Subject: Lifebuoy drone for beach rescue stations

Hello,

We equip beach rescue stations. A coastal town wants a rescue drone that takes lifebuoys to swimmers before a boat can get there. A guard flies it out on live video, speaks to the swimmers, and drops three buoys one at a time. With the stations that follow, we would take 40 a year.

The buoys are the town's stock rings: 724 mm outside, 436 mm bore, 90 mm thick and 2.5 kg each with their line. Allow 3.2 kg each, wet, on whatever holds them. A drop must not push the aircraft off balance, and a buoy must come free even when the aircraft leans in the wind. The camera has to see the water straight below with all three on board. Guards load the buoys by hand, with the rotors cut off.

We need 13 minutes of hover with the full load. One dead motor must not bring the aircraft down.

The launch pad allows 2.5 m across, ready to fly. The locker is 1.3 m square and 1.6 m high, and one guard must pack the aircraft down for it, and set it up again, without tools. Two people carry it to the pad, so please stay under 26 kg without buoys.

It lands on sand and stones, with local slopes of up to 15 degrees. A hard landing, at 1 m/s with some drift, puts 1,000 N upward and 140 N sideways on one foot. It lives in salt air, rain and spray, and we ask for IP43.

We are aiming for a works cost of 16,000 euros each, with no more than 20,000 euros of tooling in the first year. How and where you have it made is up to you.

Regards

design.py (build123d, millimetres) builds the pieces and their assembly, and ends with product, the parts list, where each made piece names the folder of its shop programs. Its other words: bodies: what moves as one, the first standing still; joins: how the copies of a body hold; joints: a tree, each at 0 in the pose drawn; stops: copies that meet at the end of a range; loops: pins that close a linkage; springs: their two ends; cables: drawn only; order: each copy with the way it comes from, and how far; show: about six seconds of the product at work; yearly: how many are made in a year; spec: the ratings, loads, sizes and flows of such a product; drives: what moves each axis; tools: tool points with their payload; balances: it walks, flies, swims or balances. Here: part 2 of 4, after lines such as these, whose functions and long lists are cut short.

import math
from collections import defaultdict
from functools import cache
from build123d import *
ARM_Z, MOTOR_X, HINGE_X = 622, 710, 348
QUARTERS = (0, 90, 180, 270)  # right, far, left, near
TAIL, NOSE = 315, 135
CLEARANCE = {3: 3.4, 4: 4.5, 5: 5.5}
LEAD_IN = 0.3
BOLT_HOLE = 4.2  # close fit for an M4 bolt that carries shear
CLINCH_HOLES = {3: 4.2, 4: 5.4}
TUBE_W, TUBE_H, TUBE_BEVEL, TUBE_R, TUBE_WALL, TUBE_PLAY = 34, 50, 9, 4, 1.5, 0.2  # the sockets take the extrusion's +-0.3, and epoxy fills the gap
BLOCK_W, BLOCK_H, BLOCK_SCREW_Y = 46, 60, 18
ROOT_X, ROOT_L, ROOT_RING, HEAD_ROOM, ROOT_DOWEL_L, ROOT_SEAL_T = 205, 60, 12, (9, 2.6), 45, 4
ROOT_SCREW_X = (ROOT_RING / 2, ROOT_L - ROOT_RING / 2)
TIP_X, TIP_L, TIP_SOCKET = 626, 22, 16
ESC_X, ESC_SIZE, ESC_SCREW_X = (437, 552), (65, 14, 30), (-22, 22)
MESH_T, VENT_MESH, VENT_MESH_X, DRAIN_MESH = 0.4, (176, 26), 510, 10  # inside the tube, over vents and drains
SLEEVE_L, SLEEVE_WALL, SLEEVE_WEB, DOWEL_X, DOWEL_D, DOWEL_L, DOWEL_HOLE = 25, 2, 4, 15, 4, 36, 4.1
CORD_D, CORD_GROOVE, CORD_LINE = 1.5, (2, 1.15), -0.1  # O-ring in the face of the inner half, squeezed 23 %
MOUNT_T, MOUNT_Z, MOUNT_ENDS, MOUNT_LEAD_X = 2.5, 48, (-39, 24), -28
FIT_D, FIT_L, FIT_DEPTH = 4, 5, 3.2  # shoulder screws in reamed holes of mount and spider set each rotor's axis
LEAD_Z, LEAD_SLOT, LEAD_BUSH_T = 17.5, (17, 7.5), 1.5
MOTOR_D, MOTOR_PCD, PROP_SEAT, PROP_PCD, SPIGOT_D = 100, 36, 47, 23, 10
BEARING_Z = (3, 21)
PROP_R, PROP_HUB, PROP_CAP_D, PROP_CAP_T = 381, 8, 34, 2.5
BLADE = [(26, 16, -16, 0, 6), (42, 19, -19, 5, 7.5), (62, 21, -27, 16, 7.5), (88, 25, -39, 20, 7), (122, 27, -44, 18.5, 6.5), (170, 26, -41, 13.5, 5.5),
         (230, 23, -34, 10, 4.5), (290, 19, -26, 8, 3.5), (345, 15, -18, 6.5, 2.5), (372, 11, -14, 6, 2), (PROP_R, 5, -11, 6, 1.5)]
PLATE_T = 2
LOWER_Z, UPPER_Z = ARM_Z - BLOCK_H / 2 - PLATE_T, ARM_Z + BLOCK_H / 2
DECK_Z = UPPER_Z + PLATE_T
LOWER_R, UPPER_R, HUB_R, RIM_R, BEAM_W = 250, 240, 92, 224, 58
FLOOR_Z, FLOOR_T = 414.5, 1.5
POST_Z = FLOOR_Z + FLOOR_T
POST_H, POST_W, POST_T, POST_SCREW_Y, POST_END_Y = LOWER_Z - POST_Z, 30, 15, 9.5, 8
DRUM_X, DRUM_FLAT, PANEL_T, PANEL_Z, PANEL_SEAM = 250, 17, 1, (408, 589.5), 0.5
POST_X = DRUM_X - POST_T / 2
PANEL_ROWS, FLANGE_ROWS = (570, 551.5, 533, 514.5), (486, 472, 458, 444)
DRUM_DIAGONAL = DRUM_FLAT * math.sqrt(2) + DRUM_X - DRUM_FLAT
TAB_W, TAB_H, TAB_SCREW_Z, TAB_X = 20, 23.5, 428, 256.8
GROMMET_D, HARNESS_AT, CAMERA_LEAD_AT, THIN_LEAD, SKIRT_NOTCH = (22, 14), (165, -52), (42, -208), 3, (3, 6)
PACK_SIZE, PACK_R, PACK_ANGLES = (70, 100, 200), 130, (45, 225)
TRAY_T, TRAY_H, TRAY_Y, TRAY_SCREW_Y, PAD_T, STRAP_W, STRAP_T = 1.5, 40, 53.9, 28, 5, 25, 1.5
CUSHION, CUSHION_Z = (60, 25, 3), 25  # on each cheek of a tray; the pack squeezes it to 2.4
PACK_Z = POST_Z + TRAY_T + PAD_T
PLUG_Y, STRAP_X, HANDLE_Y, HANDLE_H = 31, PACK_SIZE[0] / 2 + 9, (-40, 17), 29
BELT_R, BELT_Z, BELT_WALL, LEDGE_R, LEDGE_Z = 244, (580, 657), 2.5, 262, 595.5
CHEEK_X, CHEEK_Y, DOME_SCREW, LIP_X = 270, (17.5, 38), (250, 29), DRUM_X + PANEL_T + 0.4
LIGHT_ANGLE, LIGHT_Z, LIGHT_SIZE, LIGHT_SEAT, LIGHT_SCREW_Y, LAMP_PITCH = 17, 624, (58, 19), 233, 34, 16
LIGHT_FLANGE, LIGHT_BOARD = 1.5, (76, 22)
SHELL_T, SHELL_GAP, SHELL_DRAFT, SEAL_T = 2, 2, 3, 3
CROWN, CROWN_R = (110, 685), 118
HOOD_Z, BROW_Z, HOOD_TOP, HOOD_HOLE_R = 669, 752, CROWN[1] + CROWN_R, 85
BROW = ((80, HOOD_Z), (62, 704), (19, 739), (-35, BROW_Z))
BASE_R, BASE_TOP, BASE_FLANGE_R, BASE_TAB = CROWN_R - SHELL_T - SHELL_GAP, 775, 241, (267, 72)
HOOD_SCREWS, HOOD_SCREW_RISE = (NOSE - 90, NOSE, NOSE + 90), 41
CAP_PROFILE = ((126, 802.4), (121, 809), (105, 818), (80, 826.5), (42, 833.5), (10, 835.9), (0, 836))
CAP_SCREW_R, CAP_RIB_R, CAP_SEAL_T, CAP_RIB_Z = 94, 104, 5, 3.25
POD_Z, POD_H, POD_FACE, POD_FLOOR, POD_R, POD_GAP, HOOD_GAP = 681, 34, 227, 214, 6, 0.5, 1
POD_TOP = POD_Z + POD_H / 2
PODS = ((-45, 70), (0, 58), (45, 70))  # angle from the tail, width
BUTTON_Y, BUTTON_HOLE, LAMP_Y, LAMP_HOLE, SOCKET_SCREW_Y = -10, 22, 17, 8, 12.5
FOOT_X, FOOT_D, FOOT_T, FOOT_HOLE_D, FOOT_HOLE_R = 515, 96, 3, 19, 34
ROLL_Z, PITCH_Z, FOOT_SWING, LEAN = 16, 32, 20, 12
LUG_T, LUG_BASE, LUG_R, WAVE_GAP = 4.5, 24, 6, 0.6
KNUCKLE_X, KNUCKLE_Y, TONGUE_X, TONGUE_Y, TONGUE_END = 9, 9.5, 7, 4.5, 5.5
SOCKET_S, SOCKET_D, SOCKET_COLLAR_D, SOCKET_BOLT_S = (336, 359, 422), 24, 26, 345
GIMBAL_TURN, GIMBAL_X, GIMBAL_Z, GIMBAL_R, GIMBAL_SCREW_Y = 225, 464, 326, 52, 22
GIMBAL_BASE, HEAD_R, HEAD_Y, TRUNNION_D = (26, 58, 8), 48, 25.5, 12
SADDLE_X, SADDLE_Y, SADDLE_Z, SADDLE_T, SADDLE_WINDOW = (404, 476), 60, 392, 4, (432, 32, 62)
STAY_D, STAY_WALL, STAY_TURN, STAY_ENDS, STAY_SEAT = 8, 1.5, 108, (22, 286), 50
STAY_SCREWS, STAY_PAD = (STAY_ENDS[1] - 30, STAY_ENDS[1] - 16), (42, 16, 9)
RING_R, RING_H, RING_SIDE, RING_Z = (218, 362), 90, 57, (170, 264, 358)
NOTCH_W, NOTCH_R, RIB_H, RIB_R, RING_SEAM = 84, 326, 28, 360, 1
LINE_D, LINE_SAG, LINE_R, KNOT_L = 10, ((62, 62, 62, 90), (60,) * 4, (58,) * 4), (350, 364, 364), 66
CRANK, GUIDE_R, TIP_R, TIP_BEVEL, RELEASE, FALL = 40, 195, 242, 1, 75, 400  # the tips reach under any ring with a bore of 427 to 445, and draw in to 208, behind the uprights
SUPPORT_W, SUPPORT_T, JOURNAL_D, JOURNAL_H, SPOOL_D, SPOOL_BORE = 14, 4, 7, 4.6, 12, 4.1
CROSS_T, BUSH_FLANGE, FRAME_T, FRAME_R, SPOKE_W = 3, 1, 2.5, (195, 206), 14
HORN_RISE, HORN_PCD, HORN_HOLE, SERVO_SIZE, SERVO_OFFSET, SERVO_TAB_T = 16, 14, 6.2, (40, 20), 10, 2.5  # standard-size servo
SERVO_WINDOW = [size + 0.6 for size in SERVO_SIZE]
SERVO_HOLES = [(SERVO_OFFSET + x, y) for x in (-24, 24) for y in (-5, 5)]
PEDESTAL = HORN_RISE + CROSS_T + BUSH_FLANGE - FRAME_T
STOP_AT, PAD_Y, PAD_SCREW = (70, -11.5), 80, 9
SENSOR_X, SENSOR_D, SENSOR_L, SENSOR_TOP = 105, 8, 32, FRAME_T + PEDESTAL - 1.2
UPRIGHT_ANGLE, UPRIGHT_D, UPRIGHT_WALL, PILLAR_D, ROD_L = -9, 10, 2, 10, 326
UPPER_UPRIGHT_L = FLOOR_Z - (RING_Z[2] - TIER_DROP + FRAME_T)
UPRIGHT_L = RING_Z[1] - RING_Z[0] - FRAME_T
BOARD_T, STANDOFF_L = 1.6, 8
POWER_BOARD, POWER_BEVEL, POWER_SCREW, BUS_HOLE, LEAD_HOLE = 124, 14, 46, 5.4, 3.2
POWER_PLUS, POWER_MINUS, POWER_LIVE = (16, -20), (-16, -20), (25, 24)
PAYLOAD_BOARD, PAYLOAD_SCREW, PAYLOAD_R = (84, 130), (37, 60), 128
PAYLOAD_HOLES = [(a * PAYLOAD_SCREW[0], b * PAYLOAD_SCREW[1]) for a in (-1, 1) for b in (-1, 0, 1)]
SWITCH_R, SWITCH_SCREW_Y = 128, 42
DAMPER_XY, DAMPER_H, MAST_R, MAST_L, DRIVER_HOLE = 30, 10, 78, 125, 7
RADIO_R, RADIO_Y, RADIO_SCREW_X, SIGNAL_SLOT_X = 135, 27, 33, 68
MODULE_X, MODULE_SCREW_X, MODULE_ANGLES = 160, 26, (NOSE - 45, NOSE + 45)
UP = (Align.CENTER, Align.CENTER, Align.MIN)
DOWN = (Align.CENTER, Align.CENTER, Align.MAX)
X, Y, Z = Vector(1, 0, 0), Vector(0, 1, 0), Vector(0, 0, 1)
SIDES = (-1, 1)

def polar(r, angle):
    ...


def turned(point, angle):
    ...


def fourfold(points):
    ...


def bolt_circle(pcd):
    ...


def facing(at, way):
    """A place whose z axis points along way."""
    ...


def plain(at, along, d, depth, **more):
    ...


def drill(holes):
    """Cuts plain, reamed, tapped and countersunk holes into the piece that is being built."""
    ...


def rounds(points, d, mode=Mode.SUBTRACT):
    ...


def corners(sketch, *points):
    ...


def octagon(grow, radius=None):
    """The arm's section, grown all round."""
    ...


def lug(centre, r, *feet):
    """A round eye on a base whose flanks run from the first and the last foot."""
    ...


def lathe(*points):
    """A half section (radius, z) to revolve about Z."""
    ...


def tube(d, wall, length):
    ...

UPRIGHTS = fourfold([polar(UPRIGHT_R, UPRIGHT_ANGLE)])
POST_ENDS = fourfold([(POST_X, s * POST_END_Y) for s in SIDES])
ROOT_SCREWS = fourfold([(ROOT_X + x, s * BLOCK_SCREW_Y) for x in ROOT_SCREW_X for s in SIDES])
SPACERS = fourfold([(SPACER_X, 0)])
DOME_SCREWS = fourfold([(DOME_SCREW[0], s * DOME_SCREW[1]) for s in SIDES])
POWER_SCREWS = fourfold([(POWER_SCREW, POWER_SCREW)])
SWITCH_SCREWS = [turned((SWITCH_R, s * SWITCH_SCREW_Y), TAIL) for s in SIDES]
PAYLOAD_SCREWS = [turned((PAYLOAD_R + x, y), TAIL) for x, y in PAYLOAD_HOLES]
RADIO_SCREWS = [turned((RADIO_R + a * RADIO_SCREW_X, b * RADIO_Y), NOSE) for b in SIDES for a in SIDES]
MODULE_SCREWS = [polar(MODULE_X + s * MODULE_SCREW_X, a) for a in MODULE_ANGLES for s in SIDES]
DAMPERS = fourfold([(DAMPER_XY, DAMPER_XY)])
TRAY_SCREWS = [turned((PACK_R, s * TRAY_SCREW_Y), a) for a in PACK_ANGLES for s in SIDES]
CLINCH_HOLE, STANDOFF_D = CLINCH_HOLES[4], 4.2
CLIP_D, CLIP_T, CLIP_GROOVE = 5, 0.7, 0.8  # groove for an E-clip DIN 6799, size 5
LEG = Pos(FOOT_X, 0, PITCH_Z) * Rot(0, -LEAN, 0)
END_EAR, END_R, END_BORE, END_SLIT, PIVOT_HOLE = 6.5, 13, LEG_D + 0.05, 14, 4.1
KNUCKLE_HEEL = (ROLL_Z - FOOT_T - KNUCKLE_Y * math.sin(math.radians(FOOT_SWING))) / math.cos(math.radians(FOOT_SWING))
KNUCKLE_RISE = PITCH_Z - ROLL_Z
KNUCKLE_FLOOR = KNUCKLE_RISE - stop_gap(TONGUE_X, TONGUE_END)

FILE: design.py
KNUCKLE_HOLES = [plain((KNUCKLE_X, 0, 0), -X, PIVOT_HOLE, 2 * KNUCKLE_X + 2)]


@cache
def make_foot_knuckle():
    with BuildPart() as knuckle:
        with BuildSketch(Plane.XZ):
            add(lug((0, KNUCKLE_RISE), 7, (-KNUCKLE_X, KNUCKLE_FLOOR), (-KNUCKLE_X, -KNUCKLE_HEEL), (KNUCKLE_X, -KNUCKLE_HEEL), (KNUCKLE_X, KNUCKLE_FLOOR)))
            rounds([(0, KNUCKLE_RISE)], PIVOT_HOLE)
        extrude(amount=KNUCKLE_Y, both=True)
        with Locations((0, 0, KNUCKLE_FLOOR)):
            Box(30, 2 * TONGUE_Y + WAVE_GAP, 30, align=UP, mode=Mode.SUBTRACT)
        drill(KNUCKLE_HOLES)
    return knuckle.part


LUG_X = KNUCKLE_X + WAVE_GAP / 2


@cache
def make_foot():
    with BuildSketch() as cheek:
        add(lug((0, ROLL_Z), LUG_R, (-LUG_BASE, FOOT_T), (LUG_BASE, FOOT_T)))
        Rectangle(2 * LUG_BASE + 10, FOOT_T, align=(Align.CENTER, Align.MIN))
        fillet(corners(cheek, (-LUG_BASE, FOOT_T), (LUG_BASE, FOOT_T)), 5.2)
        rounds([(0, ROLL_Z)], PIVOT_HOLE)
    with BuildPart() as foot:
        with BuildSketch():
            Circle(FOOT_D / 2)
            rounds(bolt_circle(2 * FOOT_HOLE_R), FOOT_HOLE_D)
            Circle(6, mode=Mode.SUBTRACT)
        extrude(amount=FOOT_T)
        for s in SIDES:
            extrude(Plane.YZ.offset(s * LUG_X) * cheek.sketch, LUG_T, dir=s * X)
    return foot.part


HOLDER_D, HOLDER_H = 32, 16


@cache
def make_stay_holder():
    """The left leg takes the same piece, turned over."""
    with BuildPart() as holder:
        Cylinder(HOLDER_D / 2, HOLDER_H)
        with Locations(facing((0, 0, 0), (*polar(1, -STAY_TURN), 0))):
            Cylinder(7, STAY_SEAT, align=UP)
            with Locations((0, 0, STAY_ENDS[0])):
                Cylinder(STAY_D / 2 + 0.1, STAY_SEAT, align=UP, mode=Mode.SUBTRACT)
        Cylinder(SOCKET_COLLAR_D / 2 + 0.15, HOLDER_H, mode=Mode.SUBTRACT)
        drill([plain((HOLDER_D / 2, 0, 0), -X, CLEARANCE[4], HOLDER_D + 3)])
    return holder.part


STAY_L = STAY_ENDS[1] - STAY_ENDS[0]
STAY_HOLES = [plain((STAY_D / 2, 0, x - STAY_ENDS[0]), -X, 3.2, STAY_D + 2.5) for x in STAY_SCREWS]


def stay_place(side):
    """x along a stay from the leg's axis, z up the leg, with the gimbal toward +x."""
    return Rot(0, 0, 45 * side) * LEG * Pos(0, 0, SOCKET_BOLT_S) * Rot(0, 0, -side * STAY_TURN)


@cache
def make_stay():
    with BuildPart() as stay:
        add(tube(STAY_D, STAY_WALL, STAY_L))
        drill(STAY_HOLES)
    return stay.part


@cache
def make_camera_saddle():
    (back, front), (long, wide, high) = SADDLE_X, STAY_PAD
    end = (stay_place(1) * Pos(STAY_ENDS[1], 0, 0)).position
    with BuildPart() as saddle:
        with BuildSketch(Plane.XY.offset(SADDLE_Z)):
            with Locations(((back + front) / 2, 0)):
                RectangleRounded(front - back, 2 * SADDLE_Y, 4)
            with Locations((SADDLE_WINDOW[0], 0)):
                RectangleRounded(*SADDLE_WINDOW[1:], 10, mode=Mode.SUBTRACT)
            rounds([(GIMBAL_X, s * GIMBAL_SCREW_Y) for s in SIDES], CLEARANCE[3])
        extrude(amount=-SADDLE_T)
        for s in SIDES:
            with BuildSketch(Plane.XZ.offset(-s * (SADDLE_Y - SADDLE_T / 2))):
                Polygon((back + 12, SADDLE_Z - 1), (end.X - 10, end.Z + 4), (end.X + 12, end.Z + 4), (front - 8, SADDLE_Z - 1), align=None)
            extrude(amount=SADDLE_T / 2, both=True)
            with Locations(stay_place(s)):
                with Locations((STAY_ENDS[1] + 6, 0, 1)):
                    Box(long, wide, high - 1, align=(Align.MAX, Align.CENTER, Align.MIN))
                with Locations(facing((STAY_ENDS[1] + 1, 0, 0), -X)):
                    Cylinder(STAY_D / 2, long, align=UP, mode=Mode.SUBTRACT)
                drill([plain((x, 0, high), -Z, CLEARANCE[3], high + 2) for x in STAY_SCREWS])
    return saddle.part


# ---------------------------------------------------------------- belt, dome and hood
def belt_plan(r, inset):
    """The whole belt seen from above, with a cheek beside each arm."""
    with BuildSketch() as plan:
        Circle(r - inset)
        with PolarLocations(0, 2, angular_range=180):
            RectangleRounded(2 * (CHEEK_X - inset), 2 * (CHEEK_Y[1] - inset), 6 - inset)
        fillet([v for v in plan.vertices() if abs(Vector(v).length - r + inset) < 0.01], (5 if r == BELT_R else 1.5) + inset)
    return plan.sketch


@cache
def make_belt_panel():
    low, high = BELT_Z
    with BuildPart() as belt:
        extrude(Plane.XY.offset(low) * belt_plan(BELT_R, 0), high - low)
        fillet(belt.edges().group_by(Axis.Z)[-1], 2.5)
        with BuildSketch(Plane.XZ) as ledge:
            Polygon((0, low), (LEDGE_R, low), (LEDGE_R, LEDGE_Z), (BELT_R - 1, LEDGE_Z + 3), (0, LEDGE_Z + 3), align=None)
            fillet(corners(ledge, (LEDGE_R, LEDGE_Z)), 3)
        revolve(axis=Axis.Z)
        extrude(Plane.XY.offset(low) * belt_plan(BELT_R, BELT_WALL), DECK_Z - low, mode=Mode.SUBTRACT)
        revolve(lathe((0, low), (LEDGE_R - BELT_WALL, low), (LEDGE_R - BELT_WALL, LEDGE_Z - BELT_WALL), (BELT_R - BELT_WALL - 1, LEDGE_Z + 0.5), (0, LEDGE_Z + 0.5)), Axis.Z, mode=Mode.SUBTRACT)
        with BuildSketch():
            Circle(RIM_R + 4)
            with PolarLocations(0, 2, angular_range=180):
                Rectangle(2 * (ROOT_X + ROOT_L - 1), BLOCK_W + 1)
            rounds(DOME_SCREWS, CLEARANCE[4] + 0.5, Mode.ADD)
        extrude(amount=high, mode=Mode.SUBTRACT)
        with BuildSketch(Plane.XY.offset(low)) as lip:  # closes on the drum
            Circle(LEDGE_R - 1)
            add(belt_plan(BELT_R, 1))
            RectangleRounded(2 * LIP_X, 2 * LIP_X, LIP_X - DRUM_FLAT, mode=Mode.SUBTRACT)
        extrude(amount=LOWER_Z - low - 2.6)
        with BuildSketch(Plane.XY.offset(low)):  # a dam under the lower plate, round the heads of its screws
            with PolarLocations(LIP_X + 0.2, 2, angular_range=180):
                Rectangle(CHEEK_X - 1 - LIP_X, BLOCK_W + 6, align=(Align.MIN, Align.CENTER))
                Rectangle(ROOT_X + ROOT_L - 2 - LIP_X, BLOCK_W - 1.4, align=(Align.MIN, Align.CENTER), mode=Mode.SUBTRACT)
        extrude(amount=LOWER_Z - low - 0.3)
        with Locations((PANEL_SEAM / 2, PANEL_SEAM / 2, 0)):
            Box(300, 300, 700, align=Align.MIN, mode=Mode.INTERSECT)
        with PolarLocations(0, 2, angular_range=180):  # open round each arm and below it, closed above
            Box(600, 2 * CHEEK_Y[0], ARM_Z + TUBE_H / 2 + 0.5, align=UP, mode=Mode.SUBTRACT)
    return belt.part


def light_place(side):
    """x across the window, y up, z outward, on the seat inside the belt."""
    return Rot(0, 0, 45 + side * LIGHT_ANGLE) * Plane.YZ.offset(LIGHT_SEAT).location * Pos(0, LIGHT_Z)


@cache
def make_light_panel():
    with BuildPart() as seats:
        for s in SIDES:
            with BuildSketch(Plane(light_place(s))):
                RectangleRounded(LIGHT_BOARD[0] + 2, LIGHT_BOARD[1] + 2, 3)
            extrude(amount=12)
        Cylinder(BELT_R - 1, 700, align=UP, mode=Mode.INTERSECT)
    with BuildPart() as belt:
        add(make_belt_panel())
        add(seats.part)
        for s in SIDES:
            with BuildSketch(Plane(light_place(s))):
                RectangleRounded(*LIGHT_SIZE, 2.5)
            extrude(amount=15, mode=Mode.SUBTRACT)
            with Locations(light_place(s)):
                with GridLocations(2 * LIGHT_SCREW_Y, 0, 2, 1):
                    Cylinder(0.85, 7, align=UP, mode=Mode.SUBTRACT)
    return belt.part


@cache
def make_light_window():
    front = BELT_R - LIGHT_SEAT - 0.8
    with BuildPart() as window:
        with BuildSketch():
            RectangleRounded(*LIGHT_BOARD, 2)
            rounds([(s * LIGHT_SCREW_Y, 0) for s in SIDES], 2.6)
        extrude(amount=-LIGHT_FLANGE)
        with BuildSketch():
            RectangleRounded(LIGHT_SIZE[0] - 0.5, LIGHT_SIZE[1] - 0.5, 2.3)
        extrude(amount=front)
        with BuildSketch(Plane.XY.offset(-LIGHT_FLANGE)):
            RectangleRounded(LIGHT_SIZE[0] - 4, LIGHT_SIZE[1] - 4, 1)
        extrude(amount=front + LIGHT_FLANGE - 2.5, mode=Mode.SUBTRACT)
        with Locations((0, 0, front)):
            with GridLocations(LAMP_PITCH, 0, 3, 1):
                Cylinder(5, 1.2, align=DOWN, mode=Mode.SUBTRACT)
                with Locations((0, 0, -1.2)):
                    Cone(4, 2, 1.6, align=UP)
    return window.part


def dome_r(r, z):
    """Radius at height z of the shell whose shoulder has the radius r."""
    knee = polar(r, SHELL_DRAFT)
    if z < CROWN[1] + knee[1]:
        return CROWN[0] + knee[0] + (CROWN[1] + knee[1] - z) * math.tan(math.radians(SHELL_DRAFT))
    return CROWN[0] + math.sqrt(r * r - (z - CROWN[1]) ** 2)


def dome(r, bottom, brim=0, brim_t=0, root=0):
    """The solid dome with the shoulder radius r; brim is the radius of a flange at its foot, root the fillet above it."""
    knee = (CROWN[0] + polar(r, SHELL_DRAFT)[0], CROWN[1] + polar(r, SHELL_DRAFT)[1])
    foot = (dome_r(r, bottom + brim_t), bottom + brim_t)
    with BuildPart() as solid:
        with BuildSketch(Plane.XZ) as half:
            with BuildLine():
                flange = [(brim, bottom), (brim, bottom + brim_t)] if brim else []
                Polyline((CROWN[0], CROWN[1] + r), (0, CROWN[1] + r), (0, bottom), *flange, foot, knee)
                CenterArc(CROWN, r, SHELL_DRAFT, 90 - SHELL_DRAFT)
            make_face()
            if root:
                fillet(corners(half, foot), root)
        revolve(axis=Axis.Z)
    return solid.part


def on_shoulder(r, turn):
    """Place of a hood screw, z outward, on the shell whose shoulder has the radius r."""
    x, z = polar(r, HOOD_SCREW_RISE)
    return Rot(0, 0, turn) * Pos(CROWN[0] + x, 0, CROWN[1] + z) * Rot(0, 90 - HOOD_SCREW_RISE, 0)


def shoulder_holes(r, d, turn=0):
    places = [on_shoulder(r + 0.5, angle - turn) for angle in HOOD_SCREWS]
    return [plain(p.position, -p.z_axis.direction, d, 6) for p in places]


HOOD_HOLES = shoulder_holes(CROWN_R, CLEARANCE[4], TAIL) + [plain((*p, HOOD_TOP), -Z, 3.4, 5) for p in bolt_circle(2 * CAP_SCREW_R)]
BASE_HOLES = shoulder_holes(BASE_R, 6) + [plain((*p, BELT_Z[1] + SHELL_T), -Z, CLEARANCE[4], 5) for p in DOME_SCREWS]
BASE_ROOT = 2.5


def arch(width, grow, r=POD_R):
    """A pod seen from outside, grown at its sides and top, and open below."""
    with BuildSketch() as outline:
        with Locations((0, POD_TOP + grow)):
            RectangleRounded(width + 2 * grow, 2 * POD_H, r, align=(Align.CENTER, Align.MAX))
    return outline.sketch


def base_notch_plan(width):
    with BuildSketch() as plan:
        with Locations((POD_FACE + 4, 0)):
            RectangleRounded(15, width + 2 * POD_GAP, 4.2, align=(Align.MAX, Align.CENTER))
    return plan.sketch


def brow_sketch():
    """What is cut from the hood toward the nose, seen from the side."""
    with BuildSketch() as cut:
        with BuildLine():
            Polyline(BROW[3], (-250, BROW_Z), (-250, HOOD_Z - 9), (BROW[0][0] + 4.6, HOOD_Z - 9), BROW[1])
            ThreePointArc(*BROW[1:])
        make_face()
    return cut.sketch


def base_outline():
    with BuildSketch() as outline:
        Circle(BASE_FLANGE_R)
        with PolarLocations(0, 2, angular_range=180):
            RectangleRounded(2 * BASE_TAB[0], BASE_TAB[1], 6)
        fillet([v for v in outline.vertices() if abs(Vector(v).length - BASE_FLANGE_R) < 0.01], 6)
    return outline.sketch


@cache
def make_dome_base():
    low = BELT_Z[1]
    with BuildPart() as notches:
        for angle, width in PODS:
            with BuildPart(mode=Mode.PRIVATE) as notch:
                extrude(Plane.YZ.offset(200) * arch(width, POD_GAP), 40)
                extrude(base_notch_plan(width), BASE_TOP, mode=Mode.INTERSECT)
            add(notch.part, rotation=(0, 0, TAIL + angle))
    with BuildPart() as base:
        add(dome(BASE_R, low, BASE_TAB[0] + 10, SHELL_T, BASE_ROOT))
        add(dome(BASE_R - SHELL_T, low - 5, BASE_TAB[0] + 20, 5, BASE_ROOT + SHELL_T), mode=Mode.SUBTRACT)
        extrude(base_outline(), BASE_TOP, mode=Mode.INTERSECT)
        add(notches.part, mode=Mode.SUBTRACT)
        drill(BASE_HOLES)
    return base.part


@cache
def make_hood():
    with BuildPart() as hood:
        add(dome(CROWN_R, HOOD_Z))
        add(dome(CROWN_R - SHELL_T, HOOD_Z - 1), mode=Mode.SUBTRACT)
        Cylinder(HOOD_HOLE_R, HOOD_TOP + 1, align=UP, mode=Mode.SUBTRACT)
        extrude(Plane.XZ * brow_sketch(), 250, both=True, mode=Mode.SUBTRACT)
        for angle, width in PODS:
            extrude(Rot(0, 0, angle) * Plane.YZ.offset(200).location * arch(width, HOOD_GAP), 40, mode=Mode.SUBTRACT)
        drill(HOOD_HOLES)
    return hood.part


@cache
def make_cap():
    inside = [(122.5, CAP_PROFILE[0][1] + 0.4), (118.5, 807.5), (104, 815.7), (79.5, 824.3), (42, 831.3), (10, 833.7), (0, 833.8)]
    rib = [(-2, CAP_RIB_Z), (2, CAP_RIB_Z), (1, 13.5), (-1, 14)]  # squeezes the foam seal by 35 %
    with BuildPart() as cap:
        with BuildSketch(Plane.XZ):
            with BuildLine():
                Spline(*CAP_PROFILE)
                Spline(*inside)
                Line(CAP_PROFILE[0], inside[0])
                Line(CAP_PROFILE[-1], inside[-1])
            make_face()
        revolve(axis=Axis.Z)
        revolve(lathe(*[(CAP_RIB_R + x, HOOD_TOP + z) for x, z in rib]), Axis.Z)
        with Locations(*[(*p, HOOD_TOP) for p in bolt_circle(2 * CAP_SCREW_R)]):
            Cylinder(3.5, 18, align=UP)
            Cylinder(1.15, 9.5, align=UP, mode=Mode.SUBTRACT)
    return cap.part


def pod(width):
    """A cup that is let into the dome base from inside, with a flange to bond it."""
    with BuildPart() as flange:
        add(dome(BASE_R - SHELL_T - 0.15, POD_Z - 30))
        add(dome(BASE_R - SHELL_T - 2.15, POD_Z - 31), mode=Mode.SUBTRACT)
        extrude(Plane.YZ * arch(width, 5, POD_R + 5), 240, mode=Mode.INTERSECT)
    with BuildPart() as cup:
        extrude(Plane.YZ.offset(POD_FLOOR - 2) * arch(width, 0), 20)
        add(flange.part)
        with Locations((0, 0, BELT_Z[1] + POD_GAP)):
            Cylinder(POD_FACE + 1, 2 * POD_H, align=UP, mode=Mode.INTERSECT)
        with BuildSketch(Plane.YZ.offset(POD_FLOOR)):
            with Locations((0, POD_Z)):
                RectangleRounded(width - 4, POD_H - 4, POD_R - 2)
        extrude(amount=20, mode=Mode.SUBTRACT)
    return cup.part


@cache
def make_switch_pod():
    with BuildPart() as cup:
        add(pod(PODS[0][1]))
        drill([plain((POD_FLOOR, y, POD_Z), -X, d + 0.3, 12) for y, d in ((BUTTON_Y, BUTTON_HOLE), (LAMP_Y, LAMP_HOLE))])
    return cup.part


@cache
def make_socket_pod():
    with BuildPart() as cup:
        add(pod(PODS[1][1]))
        with Locations((POD_FLOOR, 0, POD_Z)):
            Box(6, 19.8, 11.4, mode=Mode.SUBTRACT)
            with Locations(*[facing((-2, s * (SOCKET_SCREW_Y + 1), 0), -X) for s in SIDES]):
                Cylinder(3, 6, align=UP)
        drill([plain((POD_FLOOR, s * SOCKET_SCREW_Y, POD_Z), -X, 1.7, 9) for s in SIDES])
    return cup.part


# ---------------------------------------------------------------- dropper
GUIDES = fourfold([(GUIDE_R, 0)])
SPEAKER_SCREWS = [(x, y - PAD_Y) for x, y in (polar(s * PAD_SCREW, NOSE) for s in SIDES)]
UPRIGHT_PAD = 18


@cache
def make_ring_frame():
    with BuildPart() as frame:
        with BuildSketch() as outline:
            Circle(FRAME_R[1])
            Circle(FRAME_R[0], mode=Mode.SUBTRACT)
            with PolarLocations(0, 2, angular_range=180):
                Rectangle(2 * GUIDE_R + 4, SPOKE_W)
            with Locations((SERVO_OFFSET, 0)):
                RectangleRounded(66, 38, 6)
            for guide, root, upright in zip(GUIDES, fourfold([polar(GUIDE_R, UPRIGHT_ANGLE)]), UPRIGHTS):
                SlotCenterPoint((Vector(guide) + Vector(root)) / 2, root, UPRIGHT_PAD)
                SlotCenterPoint((Vector(root) + Vector(upright)) / 2, upright, UPRIGHT_D)  # flush with the rail
            rounds([(0, -PAD_Y)], 32, Mode.ADD)
            rounds([STOP_AT], 14, Mode.ADD)
            rounds([(SENSOR_X, 0)], 22, Mode.ADD)
            with Locations((SERVO_OFFSET, 0)):
                RectangleRounded(*SERVO_WINDOW, 1, mode=Mode.SUBTRACT)
            rounds(UPRIGHTS, 5.2)
            rounds(GUIDES + [STOP_AT], BOLT_HOLE)
            rounds(SERVO_HOLES + SPEAKER_SCREWS, CLEARANCE[3])
            rounds([(SENSOR_X, 0)], SENSOR_D + 0.3)
        extrude(amount=FRAME_T)
    return frame.part


@cache
def make_upright():
    return tube(UPRIGHT_D, UPRIGHT_WALL, UPRIGHT_L)


@cache
def make_upper_upright():
    return tube(UPRIGHT_D, UPRIGHT_WALL, UPPER_UPRIGHT_L)


CROSS_HOLES = [plain((*p, CROSS_T), -Z, CLINCH_HOLE, CROSS_T + 2.5) for p in fourfold([(CRANK, 0)])]
CROSS_HOLES += [plain((*p, CROSS_T), -Z, CLEARANCE[3], CROSS_T + 2) for p in bolt_circle(HORN_PCD)] + [plain((0, 0, CROSS_T), -Z, HORN_HOLE, CROSS_T + 2.5)]


@cache
def make_cross_link():
    with BuildPart() as cross:
        with BuildSketch() as outline:
            with PolarLocations(0, 2, angular_range=180):
                SlotCenterToCenter(2 * CRANK, SUPPORT_W)
            fillet(corners(outline, *bolt_circle(SUPPORT_W * math.sqrt(2))), 10)
        extrude(amount=CROSS_T)
        drill(CROSS_HOLES)
    return cross.part


SUPPORT_L, RUNNING_HOLE = TIP_R - CRANK, JOURNAL_D + 0.1
SLOT_ENDS = (GUIDE_R - CRANK - 0.5, math.dist(polar(CRANK, RELEASE), (GUIDE_R, 0)) + 0.5)


@cache
def make_support_arm():
    with BuildPart() as arm:
        with BuildSketch():
            with Locations(((SUPPORT_L - SUPPORT_W / 2) / 2, 0)):
                SlotOverall(SUPPORT_L + SUPPORT_W / 2, SUPPORT_W)
            Circle(RUNNING_HOLE / 2, mode=Mode.SUBTRACT)
            with Locations((sum(SLOT_ENDS) / 2, 0)):
                SlotCenterToCenter(SLOT_ENDS[1] - SLOT_ENDS[0], RUNNING_HOLE, mode=Mode.SUBTRACT)
        extrude(amount=SUPPORT_T)
        chamfer(arm.faces().sort_by(Axis.Z)[-1].outer_wire().edges(), TIP_BEVEL)
    return arm.part


def spool(shoulder):
    with BuildPart() as bush:
        top, r = shoulder + JOURNAL_H, JOURNAL_D / 2
        revolve(lathe((SPOOL_BORE / 2, 0), (SPOOL_D / 2, 0), (SPOOL_D / 2, shoulder), (r, shoulder), (r, top - LEAD_IN), (r - LEAD_IN, top), (SPOOL_BORE / 2, top)), Axis.Z)
    return bush.part


@cache
def make_guide():
    return spool(PEDESTAL)


@cache
def make_pivot_bush():
    return spool(BUSH_FLANGE)


# ---------------------------------------------------------------- circuit boards, bare
@cache
def make_power_board():
    with BuildPart() as board:
        with BuildSketch() as outline:
            Rectangle(POWER_BOARD, POWER_BOARD)
            chamfer(outline.vertices(), POWER_BEVEL)
            rounds(POWER_SCREWS, 3.2)
            rounds([POWER_PLUS, POWER_MINUS], BUS_HOLE)
            rounds([POWER_LIVE], LEAD_HOLE)
        extrude(amount=BOARD_T)
    return board.part


@cache
def make_payload_board():
    with BuildPart() as board:
        with BuildSketch():
            Rectangle(*PAYLOAD_BOARD)
            rounds(PAYLOAD_HOLES, 3.2)
        extrude(amount=BOARD_T)
    return board.part

@cache
def make_light_board():
    with BuildPart() as board:
        with BuildSketch():
            Rectangle(*LIGHT_BOARD)
            rounds([(s * LIGHT_SCREW_Y, 0) for s in SIDES], 2.7)
        extrude(amount=BOARD_T)
    return board.part


# ---------------------------------------------------------------- bought units
@cache
def make_motor_base():
    r = MOTOR_D / 2
    with BuildPart() as base:
        revolve(lathe((10.5, 0), (24, 0), (36, 4), (r, 4), (r, 7), (r - 3, 7), (r - 3, 6), (35, 6), (26, 3.5), (22, 3.5), (22, 8), (14, 8), (14, 26), (10.5, 26), (10.5, BEARING_Z[1]),
                      (9, BEARING_Z[1]), (9, BEARING_Z[0] + 5), (10.5, BEARING_Z[0] + 5)), Axis.Z)
        with BuildSketch():
            for a in range(0, 360, 60):
                SlotArc(Edge.make_circle(42, start_angle=a + 11, end_angle=a + 49), 9)
        extrude(amount=7, mode=Mode.SUBTRACT)
        with Locations((MOUNT_LEAD_X, 0, 0.6)):
            Box(8, 14, 4, align=UP)
        with Locations(*bolt_circle(MOTOR_PCD)):
            Cylinder(2, 7, align=UP, mode=Mode.SUBTRACT)
    return base.part


@cache
def make_motor_stator():
    with BuildPart() as stator:
        with BuildSketch(Plane.XY.offset(9)):
            Circle(33)
            with PolarLocations(38, 24):
                Rectangle(13, 7)
            Circle(29, mode=Mode.SUBTRACT)
        extrude(amount=15)
        with Locations((0, 0, 14)):
            Cylinder(30, 4, align=UP)
            Cylinder(14, 4, align=UP, mode=Mode.SUBTRACT)
    return stator.part


@cache
def make_motor_bell():
    r = MOTOR_D / 2
    with BuildPart() as bell:
        revolve(lathe((0, 1), (6, 1), (6, 27), (r - 5, 26), (r - 5, 9), (r - 2, 9), (r - 2, 7.8), (r, 7.8), (r, 28), (r - 2, 30), (22, 32), (19, 33), (19, PROP_SEAT - 1), (18, PROP_SEAT),
                      (SPIGOT_D / 2, PROP_SEAT), (SPIGOT_D / 2, PROP_SEAT + 5), (0, PROP_SEAT + 5)), Axis.Z)
        with BuildSketch(Plane.XY.offset(25)):
            for a in range(0, 360, 60):
                SlotArc(Edge.make_circle(37, start_angle=a + 15, end_angle=a + 45), 11)
        extrude(amount=8, mode=Mode.SUBTRACT)
        with Locations(*[(*p, PROP_SEAT) for p in bolt_circle(PROP_PCD)]):
            Cylinder(1.5, 8, align=DOWN, mode=Mode.SUBTRACT)
    return bell.part


@cache
def make_motor_bearing():
    return tube(21, 4.5, 5)


def propeller(hand):
    """hand is 1 for a propeller that turns anticlockwise, seen from above."""
    sections = []
    for r, lead, trail, angle, t in BLADE:
        camber = min(1, (r - BLADE[0][0]) / 60) * 0.035 * (lead - trail)
        spot = lambda f, side: (hand * (lead + (trail - lead) * f), camber * (4 * f * (1 - f) - 0.6) + side * t * 1.3 * math.sqrt(f) * (1 - f))
        with BuildSketch(Plane.YZ.offset(r)) as section:
            with BuildLine():
                for side in SIDES:
                    Spline(*[turned(spot(f, side), hand * angle) for f in (0, 0.04, 0.15, 0.35, 0.6, 0.8, 1)])
            make_face()
        sections.append(section.sketch)
    with BuildPart() as blade:
        loft(sections)
    with BuildPart() as prop:
        with BuildSketch():
            RectangleRounded(68, 38, 6)
        extrude(amount=PROP_HUB / 2, both=True)
        with PolarLocations(0, 2):
            add(blade.part)
        Cylinder(SPIGOT_D / 2 + 0.02, PROP_HUB, mode=Mode.SUBTRACT)
        with Locations(*bolt_circle(PROP_PCD)):
            Cylinder(1.6, PROP_HUB, mode=Mode.SUBTRACT)
    return prop.part


@cache
def make_propeller_ccw():
    return propeller(1)


@cache
def make_propeller_cw():
    return propeller(-1)


@cache
def make_speed_controller():
    with BuildPart() as esc:
        Box(*ESC_SIZE, align=UP)
        chamfer(esc.edges().filter_by(Axis.X), 1.2)
        with Locations(*[(0, s * ESC_SIZE[1] / 2, z) for s in SIDES for z in range(7, 27, 4)]):
            Box(ESC_SIZE[0] - 12, 3, 2, mode=Mode.SUBTRACT)
        with Locations(*[(x, 0) for x in ESC_SCREW_X]):
            Cylinder(1.5, 6, align=UP, mode=Mode.SUBTRACT)
    return esc.part


@cache
def make_lifebuoy():
    inner, outer = RING_R
    with BuildPart() as notch:
        with Locations((NOTCH_R, 0, RIB_H / 2), Pos(NOTCH_R, 0, -RIB_H / 2) * Rot(180, 0, 0)):
            Box(RING_H, NOTCH_W, RING_H, align=(Align.MIN, Align.CENTER, Align.MIN))
        fillet(notch.edges(), 7)
    with BuildPart() as ring:
        with BuildSketch(Plane.XZ.rotated((0, 0, 45))):
            with BuildLine():
                a = EllipticalCenterArc((outer - RING_SIDE, 0), RING_SIDE, RING_H / 2, -90, arc_size=180)
                b = EllipticalCenterArc((inner + RING_SIDE, 0), RING_SIDE, RING_H / 2, 90, arc_size=180)
                Line(a @ 1, b @ 0)
                Line(b @ 1, a @ 0)
            make_face()
        revolve(axis=Axis.Z)
        with PolarLocations(0, 4):
            add(notch.part, mode=Mode.SUBTRACT)
        fillet([e for f in ring.faces().filter_by(GeomType.REVOLUTION) for w in f.inner_wires() for e in w.edges()], 6)
        revolve(lathe((outer - 1, -1.5), (outer + RING_SEAM, -0.5), (outer + RING_SEAM, 0.5), (outer - 1, 1.5)), Axis.Z)  # the mould's seam
    return ring.part


@cache
def make_line_knot():
    with BuildPart() as knot:
        with BuildSketch(Plane.XZ):
            SlotOverall(KNOT_L, 26)
        extrude(amount=6.5, both=True)
        fillet(knot.edges().filter_by(Plane.XZ), 5)
        with Locations(*[Pos(x, s * 8.5, 0) * Rot(0, 60, 0) for x in (-22, -12, 12, 22) for s in SIDES]):
            Box(30, 6, 2, mode=Mode.SUBTRACT)
        Cylinder(LINE_D / 2 + 0.1, KNOT_L + 2, rotation=(0, 90, 0), mode=Mode.SUBTRACT)
    return knot.part


@cache
def make_knot_tie():
    with BuildPart() as tie:
        with BuildSketch(Plane.YZ):
            RectangleRounded(15.4, 28.4, 6.2)
            RectangleRounded(13, 26, 5, mode=Mode.SUBTRACT)
        extrude(amount=2.4, both=True)
        with Locations((0, 0, -13.5)):
            Box(7, 6, 5, align=DOWN)
    return tie.part


@cache
def make_servo_case():
    length, width = SERVO_SIZE
    with BuildPart() as case:
        with BuildSketch(Plane.XY.offset(9)):
            with Locations((SERVO_OFFSET, 0)):
                RectangleRounded(length, width, 1.5)
        extrude(amount=-37)
        with BuildSketch():
            with Locations((SERVO_OFFSET, 0)):
                RectangleRounded(length + 15, width - 2, 1.5)
            rounds(SERVO_HOLES, 3.4)
        extrude(amount=-SERVO_TAB_T)
        Cylinder(7, 11, align=UP)
        with Locations((0, 0, 3)):
            Cylinder(3, 8, align=UP, mode=Mode.SUBTRACT)
    return case.part


@cache
def make_servo_output():
    with BuildPart() as output:
        revolve(lathe((0, 3), (2.97, 3), (2.97, 11.3), (10, 11.3), (10, HORN_RISE), (3, HORN_RISE), (3, HORN_RISE + 1.5), (0, HORN_RISE + 1.5)), Axis.Z)
        with Locations(*[(*p, HORN_RISE) for p in bolt_circle(HORN_PCD)]):
            Cylinder(1.5, 4.7, align=DOWN, mode=Mode.SUBTRACT)
    return output.part


@cache
def make_lock_sensor():
    with BuildPart() as sensor:
        with Locations((0, 0, SENSOR_TOP)):
            Cylinder(SENSOR_D / 2, SENSOR_L, align=DOWN)
    return sensor.part


GIMBAL_TOP = SADDLE_Z - SADDLE_T - GIMBAL_Z  # from the middle of the ball


@cache
def make_gimbal_base():
    with BuildPart() as base:
        with BuildSketch(Plane.XY.offset(GIMBAL_TOP)):
            RectangleRounded(*GIMBAL_BASE[:2], 8)
        extrude(amount=-GIMBAL_BASE[2])
        with Locations((0, 0, GIMBAL_TOP - GIMBAL_BASE[2])):
            Cylinder(TRUNNION_D / 2, 6, align=UP, mode=Mode.SUBTRACT)
        with Locations(*[(0, s * GIMBAL_SCREW_Y, GIMBAL_TOP) for s in SIDES]):
            Cylinder(1.5, 7, align=DOWN, mode=Mode.SUBTRACT)
    return base.part


def ball_slice(r, half):
    with BuildPart() as ball:
        Sphere(r, rotation=(90, 0, 0))
        Box(2 * r + 2, 2 * half, 2 * r + 2, mode=Mode.INTERSECT)
    return ball.part


@cache
def make_gimbal_yoke():
    neck = GIMBAL_TOP - GIMBAL_BASE[2]
    with BuildPart() as yoke:
        Sphere(GIMBAL_R)
        Cylinder(18, neck - 0.05, align=UP)
        Cylinder(TRUNNION_D / 2 - 0.03, neck + 5.95, align=UP)
        add(ball_slice(HEAD_R + 0.6, HEAD_Y + 0.5), mode=Mode.SUBTRACT)
        with Locations((0, 0, 34)):
            Box(3 * GIMBAL_R, 2 * HEAD_Y + 1, 2 * GIMBAL_R, align=DOWN, mode=Mode.SUBTRACT)
        Cylinder(TRUNNION_D / 2, 2 * HEAD_Y + 12.1, rotation=(90, 0, 0), mode=Mode.SUBTRACT)
    return yoke.part


@cache
def make_gimbal_head():
    with BuildPart() as head:
        add(ball_slice(HEAD_R, HEAD_Y))
        Cylinder(TRUNNION_D / 2 - 0.03, 2 * HEAD_Y + 12, rotation=(90, 0, 0))
        with Locations(facing((HEAD_R - 7, 0, 0), X)):
            Cylinder(17, 7, align=UP, mode=Mode.SUBTRACT)
    return head.part


@cache
def make_speaker():
    with BuildPart() as speaker:
        revolve(lathe((0, 0), (16, 0), (18, -14), (33, -34), (33, -38), (30, -38), (10, -22), (0, -26)), Axis.Z)
        with GridLocations(2 * PAD_SCREW, 0, 2, 1):
            Cylinder(1.5, 7, align=DOWN, mode=Mode.SUBTRACT)
    return speaker.part


@cache
def make_battery():
    with BuildPart() as pack:
        Box(*PACK_SIZE, align=UP)
        fillet(pack.edges().filter_by(Axis.Z), 4)
        with Locations((0, PLUG_Y, PACK_SIZE[2])):
            Box(13, 24, 10, align=UP)
            with Locations((0, 0, 2)):
                Box(9, 20, 8, align=UP, mode=Mode.SUBTRACT)
        with BuildSketch(Plane.YZ):  # carrying handle
            with Locations((sum(HANDLE_Y) / 2, PACK_SIZE[2])):
                RectangleRounded(HANDLE_Y[1] - HANDLE_Y[0], 2 * HANDLE_H, 10)
                RectangleRounded(HANDLE_Y[1] - HANDLE_Y[0] - 8, 2 * HANDLE_H - 8, 6, mode=Mode.SUBTRACT)
        extrude(amount=6, both=True)
    return pack.part


@cache
def make_battery_plug():
    with BuildPart() as plug:
        Box(9.04, 20.04, 8, align=DOWN)
        Box(13, 24, 14, align=UP)
        chamfer(plug.edges().group_by(Axis.Z)[-1], 1.5)
    return plug.part


@cache
def make_battery_strap():
    """Two tails, each hemmed under its slot in the lower plate, so that they stay at hand when the pack is out."""
    top, half, inner, outer = PACK_Z + PACK_SIZE[2] - LOWER_Z, PACK_SIZE[0] / 2, STRAP_X - STRAP_T / 2, STRAP_X + STRAP_T / 2
    with BuildPart() as strap:
        with BuildSketch(Plane.XZ):
            Polygon((0, top), (half, top), (inner, PLATE_T + 1), (inner, 0), (inner - 3, 0), (inner - 3, -3), (outer + 3, -3), (outer + 3, 0), (outer, 0), (outer, PLATE_T + 1),
                    (half + 1.1, top + STRAP_T), (0, top + STRAP_T), align=None)
            mirror(about=Plane.YZ)
        extrude(amount=STRAP_W / 2, both=True)
    return strap.part


def boxed_unit(size, ears, hole):
    """A sealed unit with a flat ear at each screw."""
    with BuildPart() as unit:
        Box(*size, align=UP)
        fillet(unit.edges().filter_by(Axis.Z), 3)
        chamfer(unit.edges().group_by(Axis.Z)[-1], 1)
        with BuildSketch():
            for x, y in ears:
                SlotCenterPoint((x * 0.8, y * 0.8), (x, y), 2.4 * hole)
            rounds(ears, hole)
        extrude(amount=2)
    return unit.part


SWITCH_SIZE, PILOT_SIZE, RADIO_SIZE, MODULE_SIZE = (44, 72, 22), (52, 52, 26), (56, 36, 16), (42, 24, 12)


@cache
def make_main_switch():
    return boxed_unit(SWITCH_SIZE, [(0, s * SWITCH_SCREW_Y) for s in SIDES], CLEARANCE[4])


@cache
def make_flight_controller():
    return boxed_unit(PILOT_SIZE, DAMPERS, CLEARANCE[3])


@cache
def make_radio():
    return boxed_unit(RADIO_SIZE, [(s * RADIO_SCREW_X, 0) for s in SIDES], CLEARANCE[3])


@cache
def make_power_module():
    return boxed_unit(MODULE_SIZE, [(s * MODULE_SCREW_X, 0) for s in SIDES], CLEARANCE[3])


@cache
def make_damper():
    """A thin bellows: four of them carry the flight controller at 20 Hz, half the rotors' rate in hover."""
    with BuildPart() as damper:
        revolve(lathe((0, -5), (1.5, -5), (1.5, 0), (4, 0), (4, 1), (6, 2.5), (4, 4), (4, DAMPER_H), (1.5, DAMPER_H), (1.5, DAMPER_H - 5), (0, DAMPER_H - 5)), Axis.Z)
        revolve(lathe((0, 1.2), (3.4, 1.2), (5, 2.5), (3.4, 3.8), (0, 3.8)), Axis.Z, mode=Mode.SUBTRACT)
        with Locations((0, 0, 2)):
            Cylinder(0.5, DAMPER_H, align=UP, mode=Mode.SUBTRACT)
    return damper.part


@cache
def make_satellite_receiver():
    with BuildPart() as puck:
        Cylinder(30, 15, align=UP)
        fillet(puck.edges().group_by(Axis.Z)[-1], 8)
        Cylinder(2, 7, align=DOWN)
    return puck.part


def panel_unit(hole, head, high, long):
    with BuildPart() as unit:
        Cylinder(head / 2, high, align=UP)
        fillet(unit.edges().group_by(Axis.Z)[-1], high / 3)
        Cylinder(hole / 2, long, align=DOWN)
    return unit.part


@cache
def make_button():
    return panel_unit(BUTTON_HOLE, 27, 10, 24)


@cache
def make_status_lamp():
    return panel_unit(LAMP_HOLE, 10, 2.5, 16)


def panel_nut(hole, wall=1.5, high=3):
    with BuildPart() as nut:
        with BuildSketch():
            RegularPolygon(hole / 2 + wall, 6, major_radius=False)
            Circle(hole / 2, mode=Mode.SUBTRACT)
        extrude(amount=high)
    return nut.part


@cache
def make_service_socket():
    """Nine-pin D-sub, screw holes 25 apart."""
    with BuildPart() as socket:
        with BuildSketch():
            RectangleRounded(31, 12.5, 1.5)
            rounds([(s * SOCKET_SCREW_Y, 0) for s in SIDES], 3)
        extrude(amount=1)
        with BuildSketch() as shell:
            Trapezoid(17.5, 9, 80, rotation=180)
            fillet(shell.vertices(), 2)
        extrude(amount=7)
        with BuildSketch(Plane.XY.offset(2)) as mouth:
            Trapezoid(16.5, 8, 80, rotation=180)
            fillet(mouth.vertices(), 1.6)
        extrude(amount=5, mode=Mode.SUBTRACT)
        Box(19, 10.8, 9, align=DOWN)
    return socket.part


def grommet(hole, lanes):
    """Tight in its hole, and closed but for a tight hole for each lead."""
    r = hole / 2 + 0.2
    with BuildPart() as ring:
        revolve(lathe((0, -2.5), (r + 1.5, -2.5), (r + 1.5, 0), (r, 0), (r, FLOOR_T), (r + 1.5, FLOOR_T), (r + 1.5, FLOOR_T + 2.5), (0, FLOOR_T + 2.5)), Axis.Z)
        with Locations(*lanes):
            Cylinder(THIN_LEAD / 2 - 0.1, 10, mode=Mode.SUBTRACT)
    return ring.part


@cache
def make_lead_bush():
    wall = TIP_L - TIP_SOCKET
    with BuildPart() as bush:
        for grow, start, length in ((0.05, 0, wall), (1, -1, 1), (1, wall, 1)):
            with BuildSketch(Plane.XY.offset(start)):
                SlotOverall(*[size + 2 * grow for size in LEAD_SLOT])
                SlotOverall(*[size - 2 * LEAD_BUSH_T for size in LEAD_SLOT], mode=Mode.SUBTRACT)
            extrude(amount=length)
    return bush.part


@cache
def make_hinge_seal():
    with BuildPart() as seal:
        with BuildSketch(Plane.XZ):
            with Locations((TUBE_W / 2 + CORD_LINE, 0)):
                Circle(CORD_D / 2)
        sweep(path=octagon(CORD_LINE).wire())
    return seal.part


@cache
def make_battery_cushion():
    with BuildPart() as cushion:
        Box(*CUSHION, align=UP)
    return cushion.part


@cache
def make_cap_seal():
    return tube(2 * CAP_RIB_R + 6, 6, CAP_SEAL_T)


@cache
def make_vent_mesh():
    with BuildPart() as mesh:
        Box(VENT_MESH[0], MESH_T, VENT_MESH[1])
    return mesh.part


@cache
def make_drain_mesh():
    with BuildPart() as mesh:
        Box(DRAIN_MESH, DRAIN_MESH, MESH_T, align=UP)
    return mesh.part


@cache
def make_hood_seal():
    with BuildPart() as seal:
        add(dome(BASE_R + SEAL_T, HOOD_Z))
        add(dome(BASE_R, HOOD_Z - 1), mode=Mode.SUBTRACT)
        with Locations((0, 0, BASE_TOP - 1)):
            Box(500, 500, 6, align=DOWN, mode=Mode.INTERSECT)
    return seal.part


@cache
def make_rivet_nut():
    with BuildPart() as nut:
        revolve(lathe((2, -10), (3, -10), (3, 0), (4.5, 0), (4.5, SHELL_GAP - 0.1), (2, SHELL_GAP - 0.1)), Axis.Z)
    return nut.part


# ---------------------------------------------------------------- standard parts
@cache
def screw(kind, d, length):
    """kind: cap, button, flange, thumb, shoulder or pan. The head bears on z = 0."""
    r = d / 2
    with BuildPart() as bolt:
        with BuildSketch(Plane.XZ):
            with BuildLine():
                if kind in ("button", "flange"):
                    rim, top, seat = (0.95 * d, 0.55 * d, 0.08 * d) if kind == "button" else (1.175 * d, 0.55 * d, 0.2 * d)
                    Polyline((0.39 * d, top), (0, top), (0, -length), (r, -length), (r, 0), (rim, 0), (rim, seat))
                    SagittaArc((rim, seat), (0.39 * d, top), -0.05 * d)
                elif kind == "thumb":
                    top = 9.5
                    Polyline((0, top), (0, -length), (r, -length), (r, 0), (d, 0), (d, 6), (2 * d, 6), (2 * d, top), close=True)
                elif kind == "shoulder":
                    top, fit = 2.5, FIT_D / 2 - 0.01
                    Polyline((0, top), (0, -length), (r, -length), (r, -FIT_L), (fit, -FIT_L), (fit, 0), (d, 0), (d, top - 0.3), (d - 0.3, top), close=True)
                else:
                    rim, top = ({3: 2.75, 4: 3.5, 5: 4.25}[d], d) if kind == "cap" else (0.95 * d, 0.8 * d)
                    Polyline((0, top), (0, -length), (r, -length), (r, 0), (rim, 0), (rim, 0.9 * top), (rim - 0.1 * top, top), close=True)
            make_face()
        revolve(axis=Axis.Z)
        with BuildSketch(Plane.XY.offset(top)):
            RegularPolygon((0.39 if kind == "cap" else 0.31) * d, 6, major_radius=False)
        extrude(amount=-(0.5 if kind == "cap" else 0.35) * d, mode=Mode.SUBTRACT)
    return bolt.part


@cache
def lock_nut(d):
    flats, body, high = {3: (5.5, 2.4, 4), 4: (7, 3.2, 5), 5: (8, 4.7, 6.2)}[d]
    with BuildPart() as nut:
        with BuildSketch():
            RegularPolygon(flats / 2, 6, major_radius=False)
        extrude(amount=body)
        Cylinder(flats * 0.46, high, align=UP)
        Cylinder(d / 2, high, align=UP, mode=Mode.SUBTRACT)
    return nut.part


@cache
def clinch_nut(d):
    shank, (r, high) = CLINCH_HOLES[d] / 2, {3: (3.15, 1.5), 4: (3.95, 2)}[d]
    with BuildPart() as nut:
        revolve(lathe((d / 2, -0.9), (shank, -0.9), (shank, 0), (r, 0), (r, high), (d / 2, high)), Axis.Z)
    return nut.part


@cache
def make_e_clip():
    with BuildPart() as clip:
        with BuildSketch():
            Circle(5.5)
            Circle(2.5, mode=Mode.SUBTRACT)
            Rectangle(6, 4.1, align=(Align.MIN, Align.CENTER), mode=Mode.SUBTRACT)
        extrude(amount=CLIP_T)
    return clip.part


@cache
def dowel_pin(length):
    with BuildPart() as dowel:
        Cylinder(DOWEL_D / 2, length, align=UP)
    return dowel.part


@cache
def make_tie_rod():
    with BuildPart() as rod:
        Cylinder(2.5, ROD_L, align=DOWN)
    return rod.part


# ---------------------------------------------------------------- where the copies stand, in the order of assembly
places, bodies = defaultdict(list), defaultdict(list, frame=[])
joins, joints, stops, loops, drives, springs, cables, order = [], [], [], [], [], [], [], []
FASTENERS = {}
STANDARDS = {"cap": "ISO4762", "button": "ISO7380"}


def xyz(v):
    return [round(c, 4) + 0 for c in Vector(v)]


class Stage:
    """A list of assembly steps, with the place and the body that its pieces are given in."""

    def __init__(self, frame=Pos(), body="frame", steps=None):
        self.frame, self.body, self.steps = frame, body, [] if steps is None else steps

    def at(self, place=Pos(), body=None):
        return Stage(self.frame * place, body or self.body, self.steps)

    def aside(self, place=Pos(), body=None):
        return Stage(self.frame * place, body or self.body)

    def point(self, *p):
        return xyz((self.frame * Pos(*p)).position)

    def way(self, v):
        return xyz((self.frame * Pos(v)).position - self.frame.position)

    def copy(self, piece, place=Pos()):
        places[piece].append(self.frame * place)
        bodies[self.body].append(f"{piece}-{len(places[piece])}")
        return bodies[self.body][-1]

    def step(self, names, way, travel, **more):
        self.steps.append({"put": names, **({"from": way, "travel": travel} if self.steps else {}), **more})

    def fit(self, piece, *spots, way=None, travel=60, **more):
        """Copies come in along way, or else down their own z axes."""
        names, batches = [], defaultdict(list)
        for spot in spots or [Pos()]:
            names.append(self.copy(piece, spot))
            batches[tuple(self.way(way or spot.z_axis.direction))].append(names[-1])
        for direction, batch in batches.items():
            self.step(batch, list(direction), travel, **more)
        return names if len(names) > 1 else names[0]

    def screws(self, kind, d, length, points, way, travel=None):
        piece = f"{kind.capitalize()} screw {'M' * (kind != 'pan')}{d}x{length}"
        FASTENERS[piece] = (kind, d, length)
        return self.fit(piece, *[facing(p, way) for p in points], travel=travel or length + 2)

    def mount(self, name, group, way, travel):
        self.steps.append({"group": name, "steps": group.steps})
        self.steps.append({"put": ["@" + name], "from": self.way(way), "travel": travel})

    def joint(self, name, kind, on, at, axis, **more):
        joints.append({"name": name, "type": kind, "on": on, "moves": self.body, "at": self.point(*at), "axis": self.way(axis), **more})


def level(points, z):
    return [(*p, z) for p in points]


def pressed(names, into):
    joins.extend([name, into, "press"] for name in names)


def bolted(stage, length, points, way, grip):
    """M3 screws whose heads face along way, with lock nuts behind the grip."""
    stage.screws("button", 3, length, points, way)
    stage.fit("Lock nut M3", *[facing(Vector(p) - way * grip, -way) for p in points], travel=12)


main = Stage(steps=order)
arms = [main.at(Rot(0, 0, a) * Pos(0, 0, ARM_Z)) for a in QUARTERS]
ARM_NAMES = ("right", "far", "left", "near")

# Screws in metal that have no lock nut or locking patch are set with medium thread-locker, and so is each lock knob. Hinge and lock pins run in anodised bores, with marine grease.

# Lower plate with posts, pillars and the roots of the arms
lower_plate = main.fit("Lower plate", Pos(0, 0, LOWER_Z))
pressed(main.fit("Standoff", *[Pos(*p, LOWER_Z) for p in POWER_SCREWS], way=-Z, travel=12), lower_plate)
pressed(main.fit("Clinch nut M4", *[facing((*p, LOWER_Z), -Z) for p in SWITCH_SCREWS], travel=8), lower_plate)
main.fit("Post", *[Rot(0, 0, a) * Pos(POST_X, 0, POST_Z) for a in QUARTERS], way=-Z)
main.screws("button", 4, 10, level(POST_ENDS, LOWER_Z + PLATE_T), Z)
main.fit("Pillar", *[Pos(*p, POST_Z) for p in UPRIGHTS], way=-Z)
main.screws("button", 5, 12, level(UPRIGHTS, LOWER_Z + PLATE_T), Z)


def bond(stage, socket, arm_tube, x, piece="Dowel", length=DOWEL_L):
    """Epoxy in the socket, cured in a jig, carries the bending; a sunk dowel, bonded with it, keeps the tube in should the bond fail."""
    dowel = stage.fit(piece, facing((x, -length / 2, 0), Y), way=-Y, travel=length + 9)
    joins.extend([[socket, arm_tube, "glue"], [dowel, socket, "glue"]])


root_blocks, inner_hinges = [], []
for name, arm in zip(ARM_NAMES, arms):
    root = arm.aside()
    root_blocks.append(root.fit("Root block", Pos(ROOT_X, 0, 0)))
    stub = root.fit("Arm stub", Pos(ROOT_X, 0, 0), way=X, travel=70)
    bond(root, root_blocks[-1], stub, ROOT_X + ROOT_SCREW_X[0], "Root dowel", ROOT_DOWEL_L)
    inner_hinges.append(root.fit("Inner hinge", Pos(HINGE_X, 0, 0), way=X, travel=30))
    bond(root, inner_hinges[-1], stub, HINGE_X - DOWEL_X)
    seal = root.fit("Hinge seal", Plane.YZ.offset(HINGE_X - CORD_GROOVE[1] + CORD_D / 2).location, travel=15)
    joins.append([seal, inner_hinges[-1], "glue"])
    main.mount(f"{name} root", root, Z, 80)
main.fit("Plate spacer", *[Pos(*p, LOWER_Z + PLATE_T) for p in SPACERS])
main.screws("button", 4, 8, level(ROOT_SCREWS + SPACERS, LOWER_Z), -Z)

# Power board and main switch, then the upper plate over them
POWER_TOP = LOWER_Z + STANDOFF_L + BOARD_T
tail, nose = main.at(Rot(0, 0, TAIL)), main.at(Rot(0, 0, NOSE))
main.fit("Power board", Pos(0, 0, LOWER_Z + STANDOFF_L))
main.screws("button", 3, 6, level(POWER_SCREWS, POWER_TOP), Z)
tail.fit("Main switch", Pos(SWITCH_R, 0, LOWER_Z + PLATE_T), travel=70)
main.screws("button", 4, 6, level(SWITCH_SCREWS, LOWER_Z + PLATE_T + 2), Z)
deck = main.aside()
upper_plate = deck.fit("Upper plate", Pos(0, 0, UPPER_Z))
pressed(deck.fit("Clinch nut M4", *[facing((*p, UPPER_Z), -Z) for p in DOME_SCREWS], travel=8), upper_plate)
pressed(deck.fit("Clinch nut M3", *[facing((*p, UPPER_Z), -Z) for p in DAMPERS + RADIO_SCREWS + MODULE_SCREWS], travel=8), upper_plate)
pressed(deck.fit("Standoff", *[Pos(*p, UPPER_Z) for p in PAYLOAD_SCREWS], way=-Z, travel=12), upper_plate)
deck.fit("Mast", Pos(*polar(MAST_R, NOSE), DECK_Z))
deck.screws("button", 4, 10, [(*polar(MAST_R, NOSE), UPPER_Z)], -Z)
main.mount("deck", deck, Z, 40)
main.screws("button", 4, 8, level(ROOT_SCREWS + SPACERS, DECK_Z), Z)
joins += [[arm.fit("Root seal", Plane.YZ.offset(ROOT_X + ROOT_L).location, travel=10), block, "glue"] for arm, block in zip(arms, root_blocks)]

# Floor with the battery trays
pan = main.aside()
floor = pan.fit("Floor", Pos(0, 0, FLOOR_Z))
pressed(pan.fit("Clinch nut M4", *[facing((*p, FLOOR_Z), -Z) for p in TRAY_SCREWS], travel=8), floor)
pressed(pan.fit("Clinch nut M4", *[Rot(0, 0, a + 45) * facing((TAB_X - FLOOR_T, 0, TAB_SCREW_Z), -X) for a in QUARTERS], travel=8), floor)
trays = pan.fit("Battery tray", *[Rot(0, 0, a) * Pos(PACK_R, 0, POST_Z) for a in PACK_ANGLES])
pan.screws("button", 4, 6, level(TRAY_SCREWS, POST_Z + TRAY_T), Z)
pads = pan.fit("Battery pad", *[Rot(0, 0, a) * Pos(PACK_R, 0, POST_Z + TRAY_T) for a in PACK_ANGLES])
joins += [[pad, tray, "glue"] for pad, tray in zip(pads, trays)]
for tray, a in zip(trays, PACK_ANGLES):
    cheeks = [Rot(0, 0, a) * Plane(origin=(PACK_R, s * (TRAY_Y - TRAY_T), POST_Z + CUSHION_Z), x_dir=X, z_dir=-s * Y).location for s in SIDES]
    joins += [[cushion, tray, "glue"] for cushion in pan.fit("Battery cushion", *cheeks, travel=20)]
pressed([pan.fit(piece, Pos(*at, FLOOR_Z), travel=10) for piece, at in (("Harness grommet", HARNESS_AT), ("Camera grommet", CAMERA_LEAD_AT))], floor)
main.mount("floor", pan, -Z, 60)
main.screws("button", 4, 10, level(POST_ENDS, FLOOR_Z), -Z)

# Drum
for a in QUARTERS:
    side = main.at(Rot(0, 0, a))
    order.append({"put": [side.copy("Drum panel", Pos(0, 0, PANEL_Z[0]))], "path": [[0, 0, -4], side.way(110 * (X + Y))]})
for a in QUARTERS:
    side = main.at(Rot(0, 0, a))
    side.screws("button", 4, 8, [(DRUM_X + PANEL_T, s * POST_SCREW_Y, z) for z in PANEL_ROWS for s in SIDES], X)
    side.at(Rot(0, 0, 45)).screws("button", 4, 8, [(DRUM_DIAGONAL + PANEL_T, 0, TAB_SCREW_Z)], X)


def pivot(stage, way, reach, length):
    """A screw through a fork, with a lock nut on the far side."""
    stage.screws("button", 4, length, [way * -reach], -way)
    stage.fit("Lock nut M4", facing(way * reach, way), travel=12)


# Legs, each with its foot on two crossed pivots; a foot tilts only while it is off level ground
WASHER_T, STAY_SIDES, stay_holders = 0.8, {"near": 1, "left": -1}, {}
